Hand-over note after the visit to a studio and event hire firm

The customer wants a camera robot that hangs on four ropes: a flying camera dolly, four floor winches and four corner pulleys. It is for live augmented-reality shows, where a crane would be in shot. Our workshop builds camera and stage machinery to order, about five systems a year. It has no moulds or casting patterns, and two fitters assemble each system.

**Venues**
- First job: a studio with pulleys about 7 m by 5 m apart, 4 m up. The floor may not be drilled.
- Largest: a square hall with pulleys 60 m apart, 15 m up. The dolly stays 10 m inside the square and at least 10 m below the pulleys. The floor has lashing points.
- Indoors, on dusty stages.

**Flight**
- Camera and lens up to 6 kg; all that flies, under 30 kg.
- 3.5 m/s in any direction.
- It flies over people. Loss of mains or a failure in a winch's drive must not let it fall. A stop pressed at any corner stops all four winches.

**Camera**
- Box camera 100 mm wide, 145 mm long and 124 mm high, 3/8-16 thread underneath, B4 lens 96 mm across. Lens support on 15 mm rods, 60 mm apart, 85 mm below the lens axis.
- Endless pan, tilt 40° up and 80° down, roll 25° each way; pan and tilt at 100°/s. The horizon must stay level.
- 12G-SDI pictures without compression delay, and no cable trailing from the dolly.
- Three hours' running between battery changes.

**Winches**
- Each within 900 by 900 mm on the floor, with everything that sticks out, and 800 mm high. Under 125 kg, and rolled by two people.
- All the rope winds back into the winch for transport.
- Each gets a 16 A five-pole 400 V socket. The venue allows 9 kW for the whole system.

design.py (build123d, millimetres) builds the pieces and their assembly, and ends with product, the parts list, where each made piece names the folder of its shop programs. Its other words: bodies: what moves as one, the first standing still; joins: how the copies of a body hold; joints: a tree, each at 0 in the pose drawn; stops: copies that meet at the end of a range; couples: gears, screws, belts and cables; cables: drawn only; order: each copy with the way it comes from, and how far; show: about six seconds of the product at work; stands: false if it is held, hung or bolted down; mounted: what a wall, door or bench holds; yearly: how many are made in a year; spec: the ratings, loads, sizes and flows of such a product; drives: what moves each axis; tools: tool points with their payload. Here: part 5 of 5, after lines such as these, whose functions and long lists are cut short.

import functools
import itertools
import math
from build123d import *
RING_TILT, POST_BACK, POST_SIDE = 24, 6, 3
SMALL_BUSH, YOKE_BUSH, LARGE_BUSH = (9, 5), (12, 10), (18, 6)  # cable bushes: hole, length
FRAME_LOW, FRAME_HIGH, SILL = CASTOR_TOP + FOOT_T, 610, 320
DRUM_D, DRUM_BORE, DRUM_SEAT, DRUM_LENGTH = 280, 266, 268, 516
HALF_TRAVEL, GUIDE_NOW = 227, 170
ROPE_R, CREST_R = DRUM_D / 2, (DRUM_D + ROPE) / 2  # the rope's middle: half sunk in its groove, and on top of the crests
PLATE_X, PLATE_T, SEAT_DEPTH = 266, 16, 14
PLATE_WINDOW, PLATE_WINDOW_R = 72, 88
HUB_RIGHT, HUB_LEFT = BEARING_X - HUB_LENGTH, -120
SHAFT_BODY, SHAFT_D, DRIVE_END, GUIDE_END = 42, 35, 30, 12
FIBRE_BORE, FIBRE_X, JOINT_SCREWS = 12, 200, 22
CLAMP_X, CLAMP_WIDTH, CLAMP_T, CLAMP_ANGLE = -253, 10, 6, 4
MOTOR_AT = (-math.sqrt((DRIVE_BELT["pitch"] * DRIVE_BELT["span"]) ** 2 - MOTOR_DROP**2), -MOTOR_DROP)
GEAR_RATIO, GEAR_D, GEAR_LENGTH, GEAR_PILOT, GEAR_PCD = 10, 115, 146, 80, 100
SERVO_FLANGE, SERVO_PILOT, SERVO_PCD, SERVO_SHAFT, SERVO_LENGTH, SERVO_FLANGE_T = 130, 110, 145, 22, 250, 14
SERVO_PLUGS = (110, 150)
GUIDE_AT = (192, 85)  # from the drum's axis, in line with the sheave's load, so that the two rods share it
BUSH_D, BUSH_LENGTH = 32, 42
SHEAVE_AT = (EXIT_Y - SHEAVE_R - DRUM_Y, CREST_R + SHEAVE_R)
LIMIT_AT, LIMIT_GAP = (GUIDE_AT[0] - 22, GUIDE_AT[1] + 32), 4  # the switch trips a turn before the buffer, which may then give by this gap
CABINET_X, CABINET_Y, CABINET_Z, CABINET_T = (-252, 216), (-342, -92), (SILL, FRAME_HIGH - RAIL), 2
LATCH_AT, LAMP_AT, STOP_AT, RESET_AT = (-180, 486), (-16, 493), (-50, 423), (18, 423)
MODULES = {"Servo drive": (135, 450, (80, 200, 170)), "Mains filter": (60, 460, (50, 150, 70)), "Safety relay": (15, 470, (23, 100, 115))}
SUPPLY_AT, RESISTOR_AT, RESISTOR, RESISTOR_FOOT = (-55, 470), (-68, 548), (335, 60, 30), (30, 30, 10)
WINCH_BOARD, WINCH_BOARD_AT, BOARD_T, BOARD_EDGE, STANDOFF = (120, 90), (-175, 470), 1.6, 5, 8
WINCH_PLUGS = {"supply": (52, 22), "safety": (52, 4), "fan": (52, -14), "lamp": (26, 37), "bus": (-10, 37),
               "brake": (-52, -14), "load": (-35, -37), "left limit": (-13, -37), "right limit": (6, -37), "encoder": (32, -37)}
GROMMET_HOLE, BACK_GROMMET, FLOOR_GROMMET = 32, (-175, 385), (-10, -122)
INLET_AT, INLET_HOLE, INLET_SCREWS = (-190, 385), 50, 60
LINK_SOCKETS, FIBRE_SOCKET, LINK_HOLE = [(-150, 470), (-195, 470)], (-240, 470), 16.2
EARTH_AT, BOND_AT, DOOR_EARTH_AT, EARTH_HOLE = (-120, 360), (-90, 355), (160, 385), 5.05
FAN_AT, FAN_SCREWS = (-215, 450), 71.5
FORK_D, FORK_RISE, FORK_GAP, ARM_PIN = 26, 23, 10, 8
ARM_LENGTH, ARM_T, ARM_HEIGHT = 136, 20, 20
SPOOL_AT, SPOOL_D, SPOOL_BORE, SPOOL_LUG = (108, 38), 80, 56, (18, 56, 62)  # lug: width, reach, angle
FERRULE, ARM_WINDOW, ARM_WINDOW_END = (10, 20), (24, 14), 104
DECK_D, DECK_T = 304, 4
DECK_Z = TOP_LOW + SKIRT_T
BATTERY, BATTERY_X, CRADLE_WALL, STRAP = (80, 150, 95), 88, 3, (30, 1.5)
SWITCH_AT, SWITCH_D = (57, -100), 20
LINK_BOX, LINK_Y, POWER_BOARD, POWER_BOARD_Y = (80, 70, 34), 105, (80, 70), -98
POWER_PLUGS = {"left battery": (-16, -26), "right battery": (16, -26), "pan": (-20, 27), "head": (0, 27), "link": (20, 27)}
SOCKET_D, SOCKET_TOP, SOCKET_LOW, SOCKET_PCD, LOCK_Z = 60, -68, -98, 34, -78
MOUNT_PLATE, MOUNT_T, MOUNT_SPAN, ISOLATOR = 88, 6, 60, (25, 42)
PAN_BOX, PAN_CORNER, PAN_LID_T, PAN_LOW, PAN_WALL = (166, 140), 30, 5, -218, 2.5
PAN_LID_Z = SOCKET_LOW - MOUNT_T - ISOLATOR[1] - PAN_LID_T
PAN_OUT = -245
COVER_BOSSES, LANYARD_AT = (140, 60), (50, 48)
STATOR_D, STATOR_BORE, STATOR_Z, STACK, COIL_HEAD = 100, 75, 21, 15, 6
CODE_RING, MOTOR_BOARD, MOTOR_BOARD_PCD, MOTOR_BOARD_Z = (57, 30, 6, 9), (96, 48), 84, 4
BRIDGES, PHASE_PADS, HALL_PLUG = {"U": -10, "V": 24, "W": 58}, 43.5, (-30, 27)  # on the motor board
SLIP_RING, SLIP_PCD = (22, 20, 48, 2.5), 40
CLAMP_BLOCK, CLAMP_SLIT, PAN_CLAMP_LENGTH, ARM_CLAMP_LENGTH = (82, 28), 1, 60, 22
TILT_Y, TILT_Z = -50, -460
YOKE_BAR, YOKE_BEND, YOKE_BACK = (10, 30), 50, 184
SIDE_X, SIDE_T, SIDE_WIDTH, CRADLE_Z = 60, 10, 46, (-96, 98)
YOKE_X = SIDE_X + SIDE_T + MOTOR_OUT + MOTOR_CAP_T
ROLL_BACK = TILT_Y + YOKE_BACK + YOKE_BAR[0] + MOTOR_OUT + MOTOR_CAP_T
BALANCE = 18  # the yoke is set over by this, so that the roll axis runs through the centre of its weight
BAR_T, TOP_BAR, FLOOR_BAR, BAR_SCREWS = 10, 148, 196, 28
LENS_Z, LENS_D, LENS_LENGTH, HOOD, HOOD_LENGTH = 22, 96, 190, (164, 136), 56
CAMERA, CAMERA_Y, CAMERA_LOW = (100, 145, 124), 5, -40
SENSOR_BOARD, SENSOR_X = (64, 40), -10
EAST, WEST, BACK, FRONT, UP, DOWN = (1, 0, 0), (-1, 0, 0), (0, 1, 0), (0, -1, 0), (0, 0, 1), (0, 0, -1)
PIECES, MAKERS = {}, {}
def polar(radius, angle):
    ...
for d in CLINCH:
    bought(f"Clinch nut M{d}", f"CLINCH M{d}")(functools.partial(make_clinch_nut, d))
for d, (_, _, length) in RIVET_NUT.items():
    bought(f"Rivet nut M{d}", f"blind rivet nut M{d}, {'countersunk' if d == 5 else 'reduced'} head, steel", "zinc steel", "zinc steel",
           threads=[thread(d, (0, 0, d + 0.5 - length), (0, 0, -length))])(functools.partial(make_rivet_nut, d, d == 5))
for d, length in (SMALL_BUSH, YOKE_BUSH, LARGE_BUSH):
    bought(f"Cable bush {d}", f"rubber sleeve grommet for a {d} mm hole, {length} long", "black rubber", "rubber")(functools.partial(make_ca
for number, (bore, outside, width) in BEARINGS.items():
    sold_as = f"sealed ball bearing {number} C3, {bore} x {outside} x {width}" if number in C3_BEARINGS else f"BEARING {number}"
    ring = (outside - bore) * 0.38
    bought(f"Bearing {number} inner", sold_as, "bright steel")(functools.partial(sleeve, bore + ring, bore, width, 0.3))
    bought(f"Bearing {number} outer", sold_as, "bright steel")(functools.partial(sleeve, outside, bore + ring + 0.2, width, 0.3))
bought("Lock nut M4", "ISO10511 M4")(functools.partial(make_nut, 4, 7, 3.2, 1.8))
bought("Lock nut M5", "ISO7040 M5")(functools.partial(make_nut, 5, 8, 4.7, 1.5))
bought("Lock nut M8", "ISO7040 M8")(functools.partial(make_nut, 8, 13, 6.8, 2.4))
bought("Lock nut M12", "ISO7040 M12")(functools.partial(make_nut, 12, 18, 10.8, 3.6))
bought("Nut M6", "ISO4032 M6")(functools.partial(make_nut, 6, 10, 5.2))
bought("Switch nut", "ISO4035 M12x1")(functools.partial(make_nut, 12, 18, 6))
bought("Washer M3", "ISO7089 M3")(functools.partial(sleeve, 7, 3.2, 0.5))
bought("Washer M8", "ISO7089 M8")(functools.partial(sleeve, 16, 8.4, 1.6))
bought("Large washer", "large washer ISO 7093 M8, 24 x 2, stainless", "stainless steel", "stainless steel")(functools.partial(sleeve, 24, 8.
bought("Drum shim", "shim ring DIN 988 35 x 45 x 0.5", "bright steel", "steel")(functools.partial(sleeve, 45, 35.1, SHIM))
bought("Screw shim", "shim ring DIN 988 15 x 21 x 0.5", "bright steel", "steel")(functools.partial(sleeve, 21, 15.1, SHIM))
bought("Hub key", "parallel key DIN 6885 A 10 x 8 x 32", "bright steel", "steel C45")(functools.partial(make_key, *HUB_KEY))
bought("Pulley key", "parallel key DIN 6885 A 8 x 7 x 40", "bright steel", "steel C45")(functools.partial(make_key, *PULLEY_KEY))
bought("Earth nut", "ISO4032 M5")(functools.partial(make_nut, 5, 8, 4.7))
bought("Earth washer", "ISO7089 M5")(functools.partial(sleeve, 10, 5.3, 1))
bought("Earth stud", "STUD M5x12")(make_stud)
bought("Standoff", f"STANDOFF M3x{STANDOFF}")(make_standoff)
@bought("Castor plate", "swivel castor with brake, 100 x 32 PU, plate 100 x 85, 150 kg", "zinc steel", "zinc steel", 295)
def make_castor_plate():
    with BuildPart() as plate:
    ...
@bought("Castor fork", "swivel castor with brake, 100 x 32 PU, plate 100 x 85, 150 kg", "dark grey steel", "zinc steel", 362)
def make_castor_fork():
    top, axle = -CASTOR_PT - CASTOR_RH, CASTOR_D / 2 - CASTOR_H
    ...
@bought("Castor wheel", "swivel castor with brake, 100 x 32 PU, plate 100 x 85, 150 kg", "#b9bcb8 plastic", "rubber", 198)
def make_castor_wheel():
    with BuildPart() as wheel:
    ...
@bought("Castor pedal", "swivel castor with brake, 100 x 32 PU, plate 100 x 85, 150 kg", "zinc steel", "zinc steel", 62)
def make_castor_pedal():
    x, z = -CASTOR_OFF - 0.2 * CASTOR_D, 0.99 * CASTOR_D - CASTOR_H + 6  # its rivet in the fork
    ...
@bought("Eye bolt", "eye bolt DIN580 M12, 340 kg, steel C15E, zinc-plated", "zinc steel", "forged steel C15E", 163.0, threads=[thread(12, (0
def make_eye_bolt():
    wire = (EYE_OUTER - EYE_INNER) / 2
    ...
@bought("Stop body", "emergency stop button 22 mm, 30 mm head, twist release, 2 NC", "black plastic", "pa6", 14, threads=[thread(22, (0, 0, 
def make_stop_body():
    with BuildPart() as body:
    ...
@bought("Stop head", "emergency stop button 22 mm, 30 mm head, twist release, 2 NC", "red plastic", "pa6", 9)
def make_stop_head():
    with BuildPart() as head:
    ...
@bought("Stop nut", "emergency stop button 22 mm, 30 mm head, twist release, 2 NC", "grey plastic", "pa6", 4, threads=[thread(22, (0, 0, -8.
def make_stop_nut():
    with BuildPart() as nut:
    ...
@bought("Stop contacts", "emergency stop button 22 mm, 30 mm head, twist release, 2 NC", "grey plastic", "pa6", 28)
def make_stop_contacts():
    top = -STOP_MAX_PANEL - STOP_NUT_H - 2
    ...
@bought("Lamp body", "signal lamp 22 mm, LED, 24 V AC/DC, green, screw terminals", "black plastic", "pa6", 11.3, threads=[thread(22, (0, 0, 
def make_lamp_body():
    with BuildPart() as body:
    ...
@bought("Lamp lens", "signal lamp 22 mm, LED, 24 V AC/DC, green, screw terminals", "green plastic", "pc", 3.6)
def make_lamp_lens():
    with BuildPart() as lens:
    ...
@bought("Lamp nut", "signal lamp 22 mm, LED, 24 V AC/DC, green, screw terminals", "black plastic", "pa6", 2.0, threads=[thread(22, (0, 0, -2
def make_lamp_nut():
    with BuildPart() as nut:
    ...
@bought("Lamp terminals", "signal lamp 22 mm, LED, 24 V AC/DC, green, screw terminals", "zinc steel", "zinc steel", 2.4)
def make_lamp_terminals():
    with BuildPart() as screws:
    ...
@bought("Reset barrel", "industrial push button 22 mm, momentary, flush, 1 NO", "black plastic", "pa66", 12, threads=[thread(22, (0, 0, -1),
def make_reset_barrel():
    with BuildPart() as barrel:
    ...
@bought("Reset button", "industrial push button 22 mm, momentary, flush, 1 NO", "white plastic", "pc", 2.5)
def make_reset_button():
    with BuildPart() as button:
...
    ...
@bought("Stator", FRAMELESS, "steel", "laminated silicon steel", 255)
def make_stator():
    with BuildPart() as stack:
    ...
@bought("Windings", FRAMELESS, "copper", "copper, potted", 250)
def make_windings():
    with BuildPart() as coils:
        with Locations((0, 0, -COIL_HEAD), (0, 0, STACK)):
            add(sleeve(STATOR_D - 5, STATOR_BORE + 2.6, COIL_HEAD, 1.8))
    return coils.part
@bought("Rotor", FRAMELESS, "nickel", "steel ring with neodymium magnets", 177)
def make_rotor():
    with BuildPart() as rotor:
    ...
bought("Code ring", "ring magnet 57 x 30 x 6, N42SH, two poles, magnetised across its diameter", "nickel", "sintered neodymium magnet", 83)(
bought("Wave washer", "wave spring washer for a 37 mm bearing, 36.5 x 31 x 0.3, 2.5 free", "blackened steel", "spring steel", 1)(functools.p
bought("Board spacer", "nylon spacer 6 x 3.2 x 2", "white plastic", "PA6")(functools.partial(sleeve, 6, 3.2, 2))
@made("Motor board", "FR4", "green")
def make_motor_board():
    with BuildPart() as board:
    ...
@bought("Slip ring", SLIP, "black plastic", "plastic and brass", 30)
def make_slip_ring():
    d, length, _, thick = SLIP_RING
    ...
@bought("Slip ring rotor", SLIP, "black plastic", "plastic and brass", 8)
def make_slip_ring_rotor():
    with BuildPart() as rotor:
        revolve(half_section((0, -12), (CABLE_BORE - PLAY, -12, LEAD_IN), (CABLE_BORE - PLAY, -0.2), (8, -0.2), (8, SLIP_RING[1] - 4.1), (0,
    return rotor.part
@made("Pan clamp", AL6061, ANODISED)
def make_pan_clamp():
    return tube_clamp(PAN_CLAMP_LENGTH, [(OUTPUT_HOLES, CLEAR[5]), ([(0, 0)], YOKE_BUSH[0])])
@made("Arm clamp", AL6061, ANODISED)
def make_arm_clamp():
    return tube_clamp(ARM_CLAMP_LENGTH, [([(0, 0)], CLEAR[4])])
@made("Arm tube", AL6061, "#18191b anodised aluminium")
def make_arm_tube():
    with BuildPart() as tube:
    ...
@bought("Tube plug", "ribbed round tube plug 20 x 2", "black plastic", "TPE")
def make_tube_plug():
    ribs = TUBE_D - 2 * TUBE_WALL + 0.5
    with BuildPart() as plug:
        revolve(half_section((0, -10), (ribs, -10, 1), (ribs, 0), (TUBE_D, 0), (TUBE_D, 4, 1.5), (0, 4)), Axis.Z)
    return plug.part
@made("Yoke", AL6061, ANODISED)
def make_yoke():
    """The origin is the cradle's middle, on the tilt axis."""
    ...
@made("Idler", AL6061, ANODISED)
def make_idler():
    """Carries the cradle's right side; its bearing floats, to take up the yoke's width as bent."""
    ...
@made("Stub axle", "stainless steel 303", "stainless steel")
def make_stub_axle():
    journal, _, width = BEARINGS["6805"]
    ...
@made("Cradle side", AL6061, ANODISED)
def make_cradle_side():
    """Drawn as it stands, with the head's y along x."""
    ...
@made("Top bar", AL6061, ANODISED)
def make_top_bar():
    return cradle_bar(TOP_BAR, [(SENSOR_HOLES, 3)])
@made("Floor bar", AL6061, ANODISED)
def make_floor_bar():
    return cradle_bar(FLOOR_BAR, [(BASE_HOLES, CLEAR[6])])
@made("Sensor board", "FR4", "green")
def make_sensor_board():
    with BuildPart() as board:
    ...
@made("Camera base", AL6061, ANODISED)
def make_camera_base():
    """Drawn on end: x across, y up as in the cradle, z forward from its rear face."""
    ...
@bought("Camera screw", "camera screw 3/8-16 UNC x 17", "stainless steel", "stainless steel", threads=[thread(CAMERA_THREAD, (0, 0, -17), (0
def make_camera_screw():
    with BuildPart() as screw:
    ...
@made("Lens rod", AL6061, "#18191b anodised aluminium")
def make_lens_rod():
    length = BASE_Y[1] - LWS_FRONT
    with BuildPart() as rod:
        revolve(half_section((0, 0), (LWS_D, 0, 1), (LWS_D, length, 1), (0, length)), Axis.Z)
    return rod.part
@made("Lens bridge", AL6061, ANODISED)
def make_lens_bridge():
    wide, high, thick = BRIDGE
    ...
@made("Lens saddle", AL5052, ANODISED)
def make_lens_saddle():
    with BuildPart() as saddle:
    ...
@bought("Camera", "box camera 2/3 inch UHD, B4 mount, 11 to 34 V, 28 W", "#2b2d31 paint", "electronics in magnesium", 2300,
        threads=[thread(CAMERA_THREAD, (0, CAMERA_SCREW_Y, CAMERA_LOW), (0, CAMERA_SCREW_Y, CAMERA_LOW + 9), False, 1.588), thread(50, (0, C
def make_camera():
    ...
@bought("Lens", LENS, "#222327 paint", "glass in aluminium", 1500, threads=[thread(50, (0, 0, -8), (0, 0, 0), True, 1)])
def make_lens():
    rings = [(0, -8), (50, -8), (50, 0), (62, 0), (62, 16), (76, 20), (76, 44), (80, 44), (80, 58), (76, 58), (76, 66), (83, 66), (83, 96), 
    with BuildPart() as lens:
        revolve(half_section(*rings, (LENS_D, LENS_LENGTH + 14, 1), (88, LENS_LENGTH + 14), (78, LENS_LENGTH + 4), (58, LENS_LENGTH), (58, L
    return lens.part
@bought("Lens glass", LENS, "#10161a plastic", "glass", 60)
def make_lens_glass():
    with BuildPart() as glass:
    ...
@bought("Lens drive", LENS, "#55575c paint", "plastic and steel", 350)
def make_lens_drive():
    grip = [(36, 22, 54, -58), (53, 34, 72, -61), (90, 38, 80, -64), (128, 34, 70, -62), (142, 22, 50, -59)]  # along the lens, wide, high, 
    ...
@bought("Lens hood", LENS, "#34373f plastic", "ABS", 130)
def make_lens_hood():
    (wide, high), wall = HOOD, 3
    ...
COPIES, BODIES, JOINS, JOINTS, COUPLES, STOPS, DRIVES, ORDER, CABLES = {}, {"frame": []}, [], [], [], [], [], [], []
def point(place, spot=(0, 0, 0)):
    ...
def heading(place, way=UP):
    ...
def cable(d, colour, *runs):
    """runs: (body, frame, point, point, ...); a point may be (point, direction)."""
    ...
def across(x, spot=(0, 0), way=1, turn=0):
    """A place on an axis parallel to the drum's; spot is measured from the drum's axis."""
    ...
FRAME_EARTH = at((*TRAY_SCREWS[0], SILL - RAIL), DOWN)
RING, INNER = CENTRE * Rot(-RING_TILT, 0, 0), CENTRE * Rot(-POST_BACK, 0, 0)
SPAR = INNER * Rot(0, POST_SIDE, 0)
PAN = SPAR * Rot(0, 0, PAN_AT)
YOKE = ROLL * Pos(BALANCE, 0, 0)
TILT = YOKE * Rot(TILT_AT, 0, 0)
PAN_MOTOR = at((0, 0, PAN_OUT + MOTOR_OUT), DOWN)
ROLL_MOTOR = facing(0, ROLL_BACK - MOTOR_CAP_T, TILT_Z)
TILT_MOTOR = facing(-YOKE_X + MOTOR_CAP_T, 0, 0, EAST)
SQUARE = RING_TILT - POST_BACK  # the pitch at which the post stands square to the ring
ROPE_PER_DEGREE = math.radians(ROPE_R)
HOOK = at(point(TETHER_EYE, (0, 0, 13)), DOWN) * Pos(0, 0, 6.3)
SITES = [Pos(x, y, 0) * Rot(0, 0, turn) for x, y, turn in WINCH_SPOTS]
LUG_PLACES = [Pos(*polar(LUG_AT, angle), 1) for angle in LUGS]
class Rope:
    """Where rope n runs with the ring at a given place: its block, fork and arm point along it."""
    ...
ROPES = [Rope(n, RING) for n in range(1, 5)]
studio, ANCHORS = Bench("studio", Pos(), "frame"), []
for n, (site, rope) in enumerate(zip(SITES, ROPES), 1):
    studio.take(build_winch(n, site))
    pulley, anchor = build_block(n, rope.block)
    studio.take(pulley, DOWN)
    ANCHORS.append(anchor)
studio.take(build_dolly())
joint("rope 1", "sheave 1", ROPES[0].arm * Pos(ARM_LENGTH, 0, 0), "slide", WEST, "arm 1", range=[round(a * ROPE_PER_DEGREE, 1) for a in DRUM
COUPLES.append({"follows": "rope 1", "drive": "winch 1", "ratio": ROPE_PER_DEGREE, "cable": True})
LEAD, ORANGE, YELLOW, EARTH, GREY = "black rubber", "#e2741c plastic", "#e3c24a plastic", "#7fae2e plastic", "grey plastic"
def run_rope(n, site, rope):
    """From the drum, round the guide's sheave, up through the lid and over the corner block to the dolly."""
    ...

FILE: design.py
def wire_winch(n, site):
    def lead(d, colour, *spots):
        cable(d, colour, ("frame", site, *spots))

    def terminal(name, end, x=0, way=BACK):
        u, z, size = MODULES[name]
        return (u + x, INSIDE_BACK - size[2], z + end * (size[1] / 2 - 12)), way

    def supply(x, way):
        return (SUPPLY_AT[0] + x, INSIDE_BACK - 20, SUPPLY_AT[1] - 71), way

    def board(name, way=BACK):
        x, z = WINCH_PLUGS[name]
        return (WINCH_BOARD_AT[0] + x, CABINET_Y[1] - STANDOFF - BOARD_T - 9, WINCH_BOARD_AT[1] + z), way

    def grommet(k):
        """Way k of the seven through the cabinet's back, inward."""
        u, v = polar(8.5, 360 * k / 7)
        return [((BACK_GROMMET[0] + u, CABINET_Y[1] + y, BACK_GROMMET[1] + v), FRONT) for y in (6, -12)]

    inlet, wall = (CABINET_X[0] + 22, *INLET_AT), CABINET_X[0] + 15
    lead(9, GREY, (inlet, EAST), (-100, -200, 380), (30, -205, 390), terminal("Mains filter", -1))
    lead(4, EARTH, ((inlet[0] - 2, inlet[1] + 6, inlet[2] - 6), EAST), (-170, -150, 362), ((EARTH_AT[0], INSIDE_BACK - 10, EARTH_AT[1]), BACK))
    bond = ((BOND_AT[0], INSIDE_BACK - 10, BOND_AT[1]), FRONT)
    lead(4, EARTH, bond, (-45, -128, 352), ((FLOOR_GROMMET[0], FLOOR_GROMMET[1] - 9, SILL + 8), DOWN), (FLOOR_GROMMET[0] - 2, FLOOR_GROMMET[1] - 11, SILL - 4),
         (-40, -160, 315), (-125, -260, 314), (-165, -295, 296), (-188, -314, 281), point(FRAME_EARTH, (0, 0, 4)))
    cable(4, EARTH, ("frame", site, bond, (-50, -215, 368), (60, -310, 372), (150, -300, 360), (182, -312, 372)), (f"door {n}", site, (168, -320, 385), ((DOOR_EARTH_AT[0], DOOR_FACE + 10, DOOR_EARTH_AT[1]), FRONT)))
    lead(8, GREY, terminal("Mains filter", 1, 12, FRONT), (74, -250, 530), (92, -298, 536), terminal("Servo drive", 1, -20))
    lead(6, GREY, terminal("Mains filter", 1, -12, FRONT), (30, -195, 540), (-50, -175, 510), (-86, -150, 420), supply(-32, BACK))
    lead(4, LEAD, supply(0, FRONT), (-80, -140, 420), (-112, -135, 480), board("supply"))
    lead(4, LEAD, supply(12, FRONT), (-25, -190, 410), (0, -232, 425), terminal("Safety relay", -1, -5))
    lead(4, LEAD, terminal("Safety relay", 1, 5, FRONT), (50, -270, 515), (115, -300, 522), terminal("Servo drive", 1, 0))
    lead(4, LEAD, terminal("Safety relay", 1, -5, FRONT), (-20, -230, 505), (-105, -160, 480), board("safety"))
    lead(4, GREY, board("bus", FRONT), (-150, -170, 525), (60, -300, 556), (135, -305, 552), terminal("Servo drive", 1, 12))
    lead(3, LEAD, board("fan", FRONT), (-110, -170, 440), (60, -285, 450), (175, -280, 450), ((CABINET_X[1] - CABINET_T - 12, FAN_AT[0] - FAN_S / 2, FAN_AT[1]), BACK))
    for k, (y, z) in enumerate(LINK_SOCKETS):
        lead(6, GREY, ((wall, y, z), EAST), (-150, y - 30, z), (40, -295, 400 + 10 * k), (100 + 10 * k, -300, 372), terminal("Servo drive", -1, -28 + 10 * k))
        lead(4, LEAD, ((wall, y, z + 4), EAST), (-120, -190 - 35 * k, 490), (0, -238 - 12 * k, 500 - 6 * k), terminal("Safety relay", 1, -8 * k))
    for d, colour, side, along in ((9, ORANGE, 1, SERVO_PLUGS[0]), (7, LEAD, -1, SERVO_PLUGS[1])):
        x, y = FLOOR_GROMMET[0] + 6 * side, FLOOR_GROMMET[1]
        plug = across(PLATE_X - GEAR_LENGTH, MOTOR_AT, turn=BELT_ANGLE + 180) * Pos(SERVO_FLANGE / 2 + 14, 34, -along)
        lead(d, colour, terminal("Servo drive", -1, 16 + 10 * side, FRONT), (115, -305, 345), (x + 20, -240, 345), (x, y - 35, 362), ((x, y, SILL + 8), DOWN), (point(plug), heading(plug, FRONT)))
    lead(5, ORANGE, ((RESISTOR_AT[0] - RESISTOR[0] / 2, CABINET_Y[1] + RESISTOR_FOOT[2] + RESISTOR[2] / 2, RESISTOR_AT[1]), WEST), (-254, -68, 515), (-185, -62, 420), *grommet(0), (-120, -190, 420), (60, -285, 545), (150, -302, 560), terminal("Servo drive", 1, 26))
    window = across(0) * Pos(*polar(PLATE_WINDOW_R + 29, 135))
    lead(6, LEAD, (point(window, (4, -4, -215)), WEST), (point(window, (0, 0, -285)), WEST), (-305, -40, 405), (-235, -66, 390), *grommet(3), (-215, -135, 405), board("brake"))
    for k, side in ((4, -1), (1, 1)):
        back = [(-325, 60, 470), (-300, -66, 400)] if side < 0 else [(325, 100, 505), (300, -50, 510), ((215, -68, 490), WEST), ((-90, -68, 420), WEST)]
        lead(4, LEAD, (point(across(side * (LIMIT_X + 44), LIMIT_AT)), (side, 0, 0)), (side * 324, 235, 472), *back, *grommet(k), (-170 + 10 * side, -135, 410), board("left limit" if side < 0 else "right limit"))
    lead(6, LEAD, (point(across(PLATE_X + PLATE_T + 38, GUIDE_AT)), EAST), (338, 255, 432), (330, 90, 480), (300, -55, 490), ((215, -74, 470), WEST), ((-90, -74, 400), WEST), *grommet(6), (-150, -135, 405), board("encoder"))
    cable(4, LEAD, (f"guide {n}", site * across(GUIDE_NOW, SHEAVE_AT), ((0, 0, -BUSH_LENGTH / 2 - 14), DOWN), (-25, 25, -60)),  # a coiled lead that stretches with the guide, drawn straight
          ("frame", site, (-120, 90, 570), (0, 10, 570), (-60, -5, 500), (-120, -60, 465), *grommet(2), (-190, -135, 410), board("load")))
    cable(2, YELLOW, (f"winch {n}", site * across(0, turn=BELT_ANGLE), (*polar(CREST_R, CLAMP_ANGLE * 2), CLAMP_X), (*polar(DRUM_D / 2, 4 * CLAMP_ANGLE), CLAMP_X), (*polar(128, 4 * CLAMP_ANGLE), CLAMP_X + 12),
                      (122, 20, -190), (83, 0, HUB_LEFT - 20), (60, 0, FIBRE_X - 30), ((SHAFT_BODY / 2, 0, FIBRE_X), WEST), ((0, 0, FIBRE_X + 12), UP), (0, 0, BRACKET_FACE - 25)))
    lead(2, YELLOW, (point(across(BRACKET_FACE + 2)), EAST), ((345, 75, 340), FRONT), ((340, 20, 375), FRONT), (330, -40, 420), ((215, -76, 440), WEST), ((-90, -76, 380), WEST), *grommet(5), (-190, -220, 440), ((wall, *FIBRE_SOCKET), WEST))
    for k, (x, z) in enumerate((STOP_AT, RESET_AT, LAMP_AT)):
        end = [(-100, -200, 470), board("lamp")] if k == 2 else [(60, -270, 425), terminal("Safety relay", -1, 5 * k)]
        cable(4, LEAD, (f"door {n}", site, ((x, DOOR_FACE + 44, z), BACK), (x + 35, -288, z + 24), (150, -325, 470 + 6 * k)), ("frame", site, (180, -305, 420 + 6 * k), (130, -285, 400 + 6 * k), *end))


def coil_of(x, y, radius, turns, d, start=0):
    """Spare cable that lies on the floor."""
    return [(x + u + 3 * k, y + v, d / 2 + d * k / 8) for k in range(8 * turns) for u, v in [polar(radius, start + 45 * k)]]


def lay_floor_cables():
    """Each winch has its own mains cable; link cables run round from winch 4 to winch 3."""
    def socket(n, k):
        y, z = LINK_SOCKETS[k]
        return [point(SITES[n - 1], spot) for spot in ((CABINET_X[0] - 4, y, z), (-360, y, z), (-420, y, z - 110), (-430, y - 20, 120), (-470, y - 60, 4))]

    def floor(d, *spots):
        return [(x, y, d / 2) for x, y in spots]

    mains = [coil_of(-3130, 3350, 150, 3, 12, 200) + floor(12, (-3420, 3420), (-3740, 3730), (-4200, 3950), (-4480, 3700), (-4430, 3180), (-4560, 2500)),
             floor(12, (2960, 3420), (3300, 3500), (4040, 4050)) + coil_of(4600, 4050, 330, 3, 12, 180) + floor(12, (4630, 3610), (4740, 3180)),
             floor(12, (3900, -700), (4600, -500)), floor(12, (-3000, -2400), (-4400, -2300))]
    for site, way in zip(SITES, mains):
        cable(12, LEAD, ("frame", site, ((CABINET_X[0] - 104, *INLET_AT), WEST), (-450, -190, 310), (-480, -170, 90), (-420, -60, 6)), ("frame", Pos(), *way))
    links = [(4, 1, floor(8, (-3500, -2200), (-4000, -1500), (-3910, 1560), (-3760, 2190))),
             (1, 2, floor(8, (-3200, 3200), (-2720, 3740), (-1620, 3660), (-100, 3560), (1200, 3510), (2390, 3420))),
             (2, 3, floor(8, (3100, 3420), (3900, 3700), (4500, 3100), (4400, -600)))]
    for a, b, way in links:
        cable(8, LEAD, ("frame", Pos(), *socket(a, 0), *way, *socket(b, 1)[::-1]))


def wire_dolly():
    floor, plug_z = DECK_Z + DECK_T, DECK_Z + STANDOFF + BOARD_T + 9

    def board(name):
        x, y = POWER_PLUGS[name]
        return (x, POWER_BOARD_Y + y, plug_z), UP

    def down_post(x, y):
        """Past the lock screw, and out under the mount plate."""
        return [((x, y, z), DOWN) for z in (floor + 8, SPAR_LOW)] + [((0.65 * x, 0.65 * y, z), DOWN) for z in (SOCKET_LOW - MOUNT_T, PAN_LID_Z + PAN_LID_T)]

    def link(x):
        return (x, LINK_Y - LINK_BOX[1] / 2 + 12, floor + LINK_BOX[2]), UP

    slip_top, slip_rotor = PAN_CAP_Z + SLIP_RING[1], PAN_CAP_Z - 12
    for side, name in ((-1, "left battery"), (1, "right battery")):
        pole = SWITCH_AT[0] + 4 * side
        cable(6, LEAD, ("spar", SPAR, ((side * 60, -BATTERY[1] / 2, 305), FRONT), (30 + side * 34, -98 + side * 2, 296), ((pole, SWITCH_AT[1] + 5, DECK_Z + 28), DOWN)))
        cable(6, LEAD, ("spar", SPAR, ((pole, SWITCH_AT[1] - 5, DECK_Z + 28), UP), (28 + side * 12, -118, 280 - side * 6), (board(name)[0], DOWN)))
    cable(4, LEAD, ("spar", SPAR, board("link"), (20, -40, 295), (20, 55, 300), (link(20)[0], DOWN)))
    cable(5, LEAD, ("spar", SPAR, board("head"), (6, -35, 275), *down_post(7, 0), (4, 0, slip_top)))
    cable(4, LEAD, ("spar", SPAR, board("pan"), (-8, -35, 270), *down_post(-6.5, -3), (-16, 10, -160), ((0, 33, -176), DOWN), (0, 33, PAN_CAP_Z - 10)))
    cable(3, GREY, ("spar", SPAR, link(-20), (-12, 40, 285), *down_post(-6.5, 2), (-3, 2, slip_top)))

    def behind_arm(x):
        return ("pan", PAN, ((x, 0, slip_rotor), DOWN), ((x, 0, PAN_OUT - CLAMP_BLOCK[1] + YOKE_BUSH[1] / 2), DOWN), ((x, 15, -283), BACK), (x, 140, -272), (x, 222, -295), (x, ROLL_BACK + 40, -350), (x, ROLL_BACK + 40, -425))

    def round_yoke(v):
        return ("roll", YOKE, ((v - BALANCE, YOKE_BACK - 2, v), FRONT), (v - BALANCE - 14, YOKE_BACK - 10, 10 + v), (-65, YOKE_BACK + 4 + v, 19), (-122 - v, 170 + v, 19), (-140 - v, 110, 19), (-152 - v, 55, 19))

    roll_lead = point(ROLL_MOTOR, (*LEAD_HOLE, 6))
    tilt_lead, outside = point(TILT_MOTOR, (*LEAD_HOLE, 6)), -YOKE_X - YOKE_BAR[0]
    cable(4, LEAD, behind_arm(2), ("pan", PAN, (4, ROLL_BACK + 22, roll_lead[2] + 8), ((0, ROLL_BACK + 2, roll_lead[2]), FRONT), roll_lead))
    cable(3, LEAD, ("pan", PAN, (roll_lead, BACK), (0, ROLL_BACK + 14, TILT_Z - 18), ((2, ROLL_BACK, TILT_Z + 2), FRONT)), round_yoke(2), ("roll", YOKE, (outside - 12, 18, -22), ((-YOKE_X - 2, 0, tilt_lead[2]), EAST), tilt_lead))
    cable(3, GREY, behind_arm(-2), ("pan", PAN, (-2, ROLL_BACK + 22, TILT_Z + 4), ((-2, ROLL_BACK, TILT_Z - 2), FRONT)), round_yoke(-2), ("roll", YOKE, (outside - 14, 14, 6), ((outside, 2, 2), EAST)),
          ("tilt", TILT, ((-SIDE_X - 6, 2, 2), EAST), (-55, 18, 6), (-55, 140, 10), (-45, 170, 4), ((-30, CAMERA_Y + CAMERA[1] + 10, 0), FRONT)))
    sensor = CRADLE_Z[1] + BAR_T + 8
    cable(3, LEAD, ("roll", YOKE, (tilt_lead, WEST), (outside - 12, -2, -20), ((outside, -2, -2), EAST)),
          ("tilt", TILT, ((-SIDE_X - 6, -2, -2), EAST), (-52, -14, 12), (-52, -30, 85), (-46, -28, sensor + 4), ((SENSOR_X - SENSOR_BOARD[0] / 2 + 4, -4, sensor), EAST)))
    cable(3, LEAD, ("tilt", TILT, ((SENSOR_X + SENSOR_BOARD[0] / 2 - 4, 0, sensor), EAST), (48, -12, sensor + 26), (66, 20, sensor + 6), (55, 70, 76), ((54, 140, 30), BACK), ((22, 172, 28), WEST), ((10, CAMERA_Y + CAMERA[1] + 10, 28), FRONT)))
    cable(4, LEAD, ("tilt", TILT, ((-62, -70, LENS_Z - 36), DOWN), (-54, -75, -85), (-35, -70, -142), (5, -62, -135), (48, -48, -85), (46, -26, -34), ((40, CAMERA_Y, -24), BACK)))  # lens drive

    for body, motor in (("spar", SPAR * PAN_MOTOR), ("pan", PAN * ROLL_MOTOR), ("roll", YOKE * TILT_MOTOR)):  # phases and Hall sensors
        for x, y in [*(polar(PHASE_PADS, angle) for angle in BRIDGES.values()), HALL_PLUG]:
            cable(1.6, LEAD, (body, motor, (x, y, MOTOR_BOARD_Z + BOARD_T), (x, y, STATOR_Z)))

    x, z = SPOOL_AT
    for n, side, face, loops in ((1, -1, 1, [(x - 12 + u, z - 22 + 1.3 * v) for k in range(16) for u, v in [polar(44, 20 - 45 * k)]]), (3, 1, -1, [(x + u, z + v) for k in range(23) for u, v in [polar(34, -90 + 45 * k)]])):
        lid = (LID_LEADS[n // 2][0], 0)
        slack = [(-180, 60, -90), (-182, 55, -165), (-145, 40, -188), (-100, 12, -145)] if side < 0 else [(190, -45, -20), (200, 10, -115), (150, 15, -148), (95, 5, -135)]
        cable(2, YELLOW, (f"arm {n}", ROPES[n - 1].arm, ((ARM_LENGTH - FERRULE[1], 0, 0), WEST), ((ARM_WINDOW_END, 0, 0), WEST), (ARM_WINDOW_END - 16, face * 9, 0), *[(u, face * (12 + k / 6), v) for k, (u, v) in enumerate(loops)]),
              ("spar", SPAR, *slack, ((*lid, PAN_LID_Z + PAN_LID_T), DOWN), (side * 45, -side * 8, PAN_LID_Z - 12), (side * 14, -side * 6, PAN_LID_Z - 6),
               *[(spot, UP) for spot, _ in down_post(5.5, -side * 5.5)[::-1]], (side * 4, 35, 280), (link(side * 6)[0], DOWN)))
    cable(3, "stainless steel", ("ring", HOOK, (-5, 0, HOOK_L - 2 * HOOK_WIRE)),  # the head's safety lanyard, slack over the whole levelling range
          ("spar", SPAR, (83, 90, -137), (67, 93, -154), (52, 72, -137), (*LANYARD_AT, PAN_LID_Z + PAN_LID_T + 15)))


for n, (site, rope) in enumerate(zip(SITES, ROPES), 1):
    run_rope(n, site, rope)
    wire_winch(n, site)
lay_floor_cables()
wire_dolly()




def swing(place, axis, now, wanted):
    """The angle about an axis of place that brings its direction now nearest to wanted."""
    axis, now = Vector(heading(place, axis)), Vector(heading(place, now))
    now, wanted = (v - axis * v.dot(axis) for v in (now, Vector(wanted)))
    return math.degrees(math.atan2(now.cross(wanted).dot(axis), now.dot(wanted)))


def flown(shift):
    """The joint values that move the dolly by shift and keep it upright."""
    first, drawn = Rope(1, Pos(*shift) * RING), ROPES[0]
    pin = first.line * Pos(first.length - drawn.length, 0, 0) * drawn.line.inverse() * drawn.arm * Rot(0, drawn.lift, 0)
    arm = swing(pin, BACK, UP, heading(RING))
    lug = pin * Rot(0, arm, 0) * Pos(0, 0, -FORK_RISE) * Rot(0, 0, -drawn.yaw)
    fork = swing(lug, UP, EAST, EAST)
    ring = lug * Rot(0, 0, fork) * LUG_PLACES[0].inverse()
    inner = ring * Rot(SQUARE, 0, 0)
    pitch = swing(inner, WEST, UP, heading(SPAR))
    roll = swing(inner * Rot(-pitch, 0, 0) * Rot(0, POST_SIDE, 0), BACK, UP, heading(SPAR))
    pose = {"level pitch": pitch, "level roll": roll, "arm 1": arm, "fork 1": fork}
    for n, was in enumerate(ROPES, 1):
        now = Rope(n, ring)
        pose |= {f"block {n}": (now.heading - was.heading + 180) % 360 - 180, f"sheave {n}": now.slope - was.slope}
        pose[f"winch {n}"] = (now.length - was.length) / ROPE_PER_DEGREE
        if n > 1:
            pose |= {f"arm {n}": was.lift - now.lift, f"fork {n}": (now.yaw - was.yaw + 180) % 360 - 180}
    return pose


LAP, LAP_STEPS, LAP_SECONDS = (800, 1100, 450), 16, 6.4
SHOW = []
for k in range(1, LAP_STEPS + 1):
    across_lap, back = math.sin(2 * math.pi * k / LAP_STEPS), math.sin(math.pi * k / LAP_STEPS) ** 2
    pose = flown((LAP[0] * across_lap, LAP[1] * back, LAP[2] * back)) | {"pan": -75 * across_lap, "roll": 18 * across_lap, "tilt": 70 * back}
    SHOW.append({"move": {name: round(value, 2) for name, value in pose.items()}, "seconds": LAP_SECONDS / LAP_STEPS, "steady": True})

@functools.cache
def shape_of(piece):
    return MAKERS[piece]()


def copies(piece):
    return [place * shape_of(piece) for place in COPIES[piece]]


if __name__ == "__main__":
    assembly = Compound(children=[
        *copies("Foot plate"),  # Foot plate
        *copies("Frame post"),  # Frame post
        *copies("Post cap"),  # Post cap
        *copies("Frame rail"),  # Frame rail
        *copies("Bearer"),  # Bearer
        *copies("Rivet nut M5"),  # Rivet nut M5
        *copies("Drum shaft"),  # Drum shaft
        *copies("Hub key"),  # Hub key
        *copies("Drum hub"),  # Drum hub
        *copies("Rope drum"),  # Rope drum
        *copies("Button screw M6x16"),  # Button screw M6x16
        *copies("Drum spacer"),  # Drum spacer
        *copies("Drum shim"),  # Drum shim
        *copies("Rope coil"),  # Rope coil
        *copies("Rope clamp"),  # Rope clamp
        *copies("Button screw M4x12"),  # Button screw M4x12
        *copies("Carriage"),  # Carriage
        *copies("Linear bush"),  # Linear bush
        *copies("Rope pin"),  # Rope pin
        *copies("Ball screw"),  # Ball screw
        *copies("Ball nut"),  # Ball nut
        *copies("Button screw M5x20"),  # Button screw M5x20
        *copies("Screw shim"),  # Screw shim
        *copies("Load pin"),  # Load pin
        *copies("Sheave spacer"),  # Sheave spacer
        *copies("Sheave"),  # Sheave
        *copies("Bearing 6201 inner"),  # Bearing 6201 inner
        *copies("Bearing 6201 outer"),  # Bearing 6201 outer
        *copies("Lock nut M12"),  # Lock nut M12
        *copies("Brake plate"),  # Brake plate
        *copies("Bearing 6207 inner"),  # Bearing 6207 inner
        *copies("Bearing 6207 outer"),  # Bearing 6207 outer
        *copies("Bearing 6002 inner"),  # Bearing 6002 inner
        *copies("Bearing 6002 outer"),  # Bearing 6002 outer
        *copies("Drive plate"),  # Drive plate
        *copies("Drum brake"),  # Drum brake
        *copies("Drum brake rotor"),  # Drum brake rotor
        *copies("Cap screw M8x30"),  # Cap screw M8x30
        *copies("Guide rod"),  # Guide rod
        *copies("Buffer"),  # Buffer
        *copies("Tie rod"),  # Tie rod
        *copies("Keeper sleeve"),  # Keeper sleeve
        *copies("Keeper roller"),  # Keeper roller
        *copies("Cap screw M8x20"),  # Cap screw M8x20
        *copies("Cap screw M6x25"),  # Cap screw M6x25
        *copies("Gearbox"),  # Gearbox
        *copies("Gearbox input"),  # Gearbox input
        *copies("Gearbox output"),  # Gearbox output
        *copies("Washer M8"),  # Washer M8
        *copies("Hexagon bolt M8x30"),  # Hexagon bolt M8x30
        *copies("Servo motor"),  # Servo motor
        *copies("Servo shaft"),  # Servo shaft
        *copies("Cap screw M8x25"),  # Cap screw M8x25
        *copies("Guide pulley"),  # Guide pulley
        *copies("Set screw M5x10"),  # Set screw M5x10
        *copies("Guide belt"),  # Guide belt
        *copies("Limit switch"),  # Limit switch
        *copies("Switch nut"),  # Switch nut
        *copies("Cap screw M8x16"),  # Cap screw M8x16
        *copies("Pulley key"),  # Pulley key
        *copies("Drive pulley"),  # Drive pulley
        *copies("Drive belt"),  # Drive belt
        *copies("Guide encoder"),  # Guide encoder
        *copies("Guide encoder hub"),  # Guide encoder hub
        *copies("Set screw M4x4"),  # Set screw M4x4
        *copies("Cap screw M3x10"),  # Cap screw M3x10
        *copies("Joint bracket"),  # Joint bracket
        *copies("Clinch nut M3"),  # Clinch nut M3
        *copies("Button screw M4x10"),  # Button screw M4x10
        *copies("Fibre joint"),  # Fibre joint
        *copies("Fibre joint rotor"),  # Fibre joint rotor
        *copies("Button screw M3x6"),  # Button screw M3x6
        *copies("Cabinet tray"),  # Cabinet tray
        *copies("Plug side"),  # Plug side
        *copies("Fan side"),  # Fan side
        *copies("Door frame"),  # Door frame
        *copies("Cabinet roof"),  # Cabinet roof
        *copies("Hinge knuckle"),  # Hinge knuckle
        *copies("Fan frame"),  # Fan frame
        *copies("Fan rotor"),  # Fan rotor
        *copies("Lock nut M4"),  # Lock nut M4
        *copies("Standoff"),  # Standoff
        *copies("Earth stud"),  # Earth stud
        *copies("Earth washer"),  # Earth washer
        *copies("Earth nut"),  # Earth nut
        *copies("Winch board"),  # Winch board
        *copies("Servo drive"),  # Servo drive
        *copies("Mains filter"),  # Mains filter
        *copies("Safety relay"),  # Safety relay
        *copies("Button screw M4x8"),  # Button screw M4x8
        *copies("Power supply"),  # Power supply
        *copies("Washer M3"),  # Washer M3
        *copies("Button screw M3x4"),  # Button screw M3x4
        *copies("Braking resistor"),  # Braking resistor
        *copies("Grommet"),  # Grommet
        *copies("Clinch nut M4"),  # Clinch nut M4
        *copies("Mains inlet"),  # Mains inlet
        *copies("Link socket shell"),  # Link socket shell
        *copies("Link socket insert"),  # Link socket insert
        *copies("Link socket nut"),  # Link socket nut
        *copies("Fibre socket"),  # Fibre socket
        *copies("Fibre socket nut"),  # Fibre socket nut
        *copies("Door"),  # Door
        *copies("Hinge socket"),  # Hinge socket
        *copies("Stop body"),  # Stop body
        *copies("Stop head"),  # Stop head
        *copies("Stop nut"),  # Stop nut
        *copies("Stop contacts"),  # Stop contacts
        *copies("Reset barrel"),  # Reset barrel
        *copies("Reset button"),  # Reset button
        *copies("Reset nut"),  # Reset nut
        *copies("Reset blocks"),  # Reset blocks
        *copies("Lamp body"),  # Lamp body
        *copies("Lamp lens"),  # Lamp lens
        *copies("Lamp terminals"),  # Lamp terminals
        *copies("Lamp nut"),  # Lamp nut
        *copies("Latch housing"),  # Latch housing
        *copies("Latch handle"),  # Latch handle
        *copies("Latch nut"),  # Latch nut
        *copies("Latch cam"),  # Latch cam
        *copies("Button screw M5x14"),  # Button screw M5x14
        *copies("Hinge pin"),  # Hinge pin
        *copies("Front cover"),  # Front cover
        *copies("Plug cover"),  # Plug cover
        *copies("Plug well"),  # Plug well
        *copies("Plain cover"),  # Plain cover
        *copies("Fan well"),  # Fan well
        *copies("Floor cover"),  # Floor cover
        *copies("Castor plate"),  # Castor plate
        *copies("Castor fork"),  # Castor fork
        *copies("Castor pedal"),  # Castor pedal
        *copies("Castor wheel"),  # Castor wheel
        *copies("Hexagon bolt M8x12"),  # Hexagon bolt M8x12
        *copies("Lid"),  # Lid
        *copies("Rope wiper"),  # Rope wiper
        *copies("Wiper strip"),  # Wiper strip
        *copies("Hatch"),  # Hatch
        *copies("Button screw M4x6"),  # Button screw M4x6
        *copies("Eye bolt"),  # Eye bolt
        *copies("Mains connector"),  # Mains connector
        *copies("Block head"),  # Block head
        *copies("Swivel bush"),  # Swivel bush
        *copies("Swivel eye"),  # Swivel eye
        *copies("Lock nut M8"),  # Lock nut M8
        *copies("Block cheek"),  # Block cheek
        *copies("Button screw M5x12"),  # Button screw M5x12
        *copies("Hexagon bolt M12x45"),  # Hexagon bolt M12x45
        *copies("Shackle"),  # Shackle
        *copies("Sling"),  # Sling
        *copies("Shackle pin"),  # Shackle pin
        *copies("Beam clamp"),  # Beam clamp
        *copies("Cap screw M8x40"),  # Cap screw M8x40
        *copies("Spar"),  # Spar
        *copies("Inner ring"),  # Inner ring
        *copies("Pivot bush"),  # Pivot bush
        *copies("Friction pad"),  # Friction pad
        *copies("Trunnion"),  # Trunnion
        *copies("Cap screw M6x40"),  # Cap screw M6x40
        *copies("Outer ring"),  # Outer ring
        *copies("Tether hook"),  # Tether hook
        *copies("Tether eye"),  # Tether eye
        *copies("Tether gate"),  # Tether gate
        *copies("Fork bush"),  # Fork bush
        *copies("Fork"),  # Fork
        *copies("Large washer"),  # Large washer
        *copies("Rope arm"),  # Rope arm
        *copies("Arm pin"),  # Arm pin
        *copies("Rope socket"),  # Rope socket
        *copies("Post"),  # Post
        *copies("Button screw M6x10"),  # Button screw M6x10
        *copies("Deck"),  # Deck
        *copies("Clinch nut M5"),  # Clinch nut M5
        *copies("Battery switch"),  # Battery switch
        *copies("Battery switch rocker"),  # Battery switch rocker
        *copies("Battery switch nut"),  # Battery switch nut
        *copies("Collar"),  # Collar
        *copies("Button screw M5x10"),  # Button screw M5x10
        *copies("Skirt"),  # Skirt
        *copies("Rivet nut M4"),  # Rivet nut M4
        *copies("Power board"),  # Power board
        *copies("Video link"),  # Video link
        *copies("Battery cradle"),  # Battery cradle
        *copies("Battery"),  # Battery
        *copies("Battery strap"),  # Battery strap
        *copies("Battery foam"),  # Battery foam
        *copies("Top shell"),  # Top shell
        *copies("Button screw M5x60"),  # Button screw M5x60
        *copies("Lock nut M5"),  # Lock nut M5
        *copies("Motor housing"),  # Motor housing
        *copies("Bearing 6808 inner"),  # Bearing 6808 inner
        *copies("Bearing 6808 outer"),  # Bearing 6808 outer
        *copies("Stator"),  # Stator
        *copies("Windings"),  # Windings
        *copies("Motor shaft"),  # Motor shaft
        *copies("Rotor"),  # Rotor
        *copies("Code ring"),  # Code ring
        *copies("Tilt cap"),  # Tilt cap
        *copies("Cable bush 9"),  # Cable bush 9
        *copies("Wave washer"),  # Wave washer
        *copies("Bearing 6805 inner"),  # Bearing 6805 inner
        *copies("Bearing 6805 outer"),  # Bearing 6805 outer
        *copies("Board spacer"),  # Board spacer
        *copies("Motor board"),  # Motor board
        *copies("Button screw M3x8"),  # Button screw M3x8
        *copies("Cradle side"),  # Cradle side
        *copies("Stub axle"),  # Stub axle
        *copies("Button screw M5x16"),  # Button screw M5x16
        *copies("Idler"),  # Idler
        *copies("Motor cap"),  # Motor cap
        *copies("Yoke"),  # Yoke
        *copies("Cable bush 12"),  # Cable bush 12
        *copies("Button screw M4x25"),  # Button screw M4x25
        *copies("Floor bar"),  # Floor bar
        *copies("Button screw M4x20"),  # Button screw M4x20
        *copies("Camera base"),  # Camera base
        *copies("Camera"),  # Camera
        *copies("Camera screw"),  # Camera screw
        *copies("Lens rod"),  # Lens rod
        *copies("Set screw M5x6"),  # Set screw M5x6
        *copies("Lens bridge"),  # Lens bridge
        *copies("Wing screw"),  # Wing screw
        *copies("Lens saddle"),  # Lens saddle
        *copies("Lens"),  # Lens
        *copies("Lens drive"),  # Lens drive
        *copies("Lens glass"),  # Lens glass
        *copies("Lens hood"),  # Lens hood
        *copies("Button screw M6x20"),  # Button screw M6x20
        *copies("Top bar"),  # Top bar
        *copies("Sensor board"),  # Sensor board
        *copies("Button screw M3x10"),  # Button screw M3x10
        *copies("Arm clamp"),  # Arm clamp
        *copies("Arm tube"),  # Arm tube
        *copies("Cap screw M4x40"),  # Cap screw M4x40
        *copies("Cap screw M4x35"),  # Cap screw M4x35
        *copies("Pan clamp"),  # Pan clamp
        *copies("Tube plug"),  # Tube plug
        *copies("Slip ring"),  # Slip ring
        *copies("Slip ring rotor"),  # Slip ring rotor
        *copies("Head socket"),  # Head socket
        *copies("Mount plate"),  # Mount plate
        *copies("Cable bush 18"),  # Cable bush 18
        *copies("Isolator"),  # Isolator
        *copies("Button screw M6x12"),  # Button screw M6x12
        *copies("Pan lid"),  # Pan lid
        *copies("Nut M6"),  # Nut M6
        *copies("Pillar"),  # Pillar
        *copies("Cap screw M4x50"),  # Cap screw M4x50
        *copies("Cap screw M5x40"),  # Cap screw M5x40
        *copies("Pan cover"),  # Pan cover
        *copies("Insert M4"),  # Insert M4
        *copies("Lock screw"),  # Lock screw
    ])

product = {
    "name": "Four-rope camera robot",
    "yearly": 5,
    "pieces": {piece: PIECES[piece] for piece in COPIES},
    "bodies": BODIES,
    "joins": JOINS,
    "joints": JOINTS,
    "couples": COUPLES,
    "stops": STOPS,
    "drives": DRIVES,
    "tools": [{"on": "Camera-1", "at": point(TILT, (0, 0, 0)), "payload_kg": 6}],
    # Rails of each winch: 400 V 3-phase 16 A from the inlet through filter and breaker to the servo drive (6 A, 18 A peak) and the 24 V 6.5 A supply;
    #   24 V to safety relay and winch board, which makes 5 V 1 A and 3.3 V. Earth goes to its own stud; a second stud bonds door and frame.
    # Servo motor, its holding brake and its encoder: servo drive, by the two cables through the floor grommet. Braking resistor: servo drive.
    # Drum brake (3.5 A): the winch board's Q1, fed through the safety relay's contacts. Load pin: U4. Guide encoder: U5. Limit switches: U6, U7.
    #   All by the back grommet. Fan: Q2. Lamp: Q3. The board reports to the servo drive by CAN.
    # Stop button (2 NC) and reset button: safety relay, by the door loom. The relay drops safe torque off and both brakes, and the link cables
    #   carry its two channels and EtherCAT from winch to winch, in at one link socket and out at the other, so that any stop button stops all four.
    #   The console, a unit of its own, closes the ring between the free sockets of winches 3 and 4.
    # Rails of the dolly: two 28.8 V batteries, each through one pole of the switch under the drum, into the power board, which fuses
    #   5 A for pan, 7.5 A for the rest of the head and 2 A for the video link. Each pack's minus passes the switch by.
    # Pan, roll and tilt motors (2.5 A, 7 A peak, which draws 5 A) with their Hall sensors and code rings: each its own motor board, chained on 28.8 V and CAN,
    #   below the pan motor through the slip ring. The chain ends at the sensor board, which fuses 2 A for the camera and its lens drive.
    # Video and commands: camera, slip ring, video link, the fibres in ropes 1 and 3, the rotary joint in the drum shaft, fibre socket.
    "cables": CABLES,
    "order": ORDER + studio.steps,
    "show": SHOW,
    "stands": False,  # the winches stand on their castors; blocks and dolly hang
    "mounted": ANCHORS,
    "spec": {"grams": 430000, "volts": 400, "watts": 9000},
}
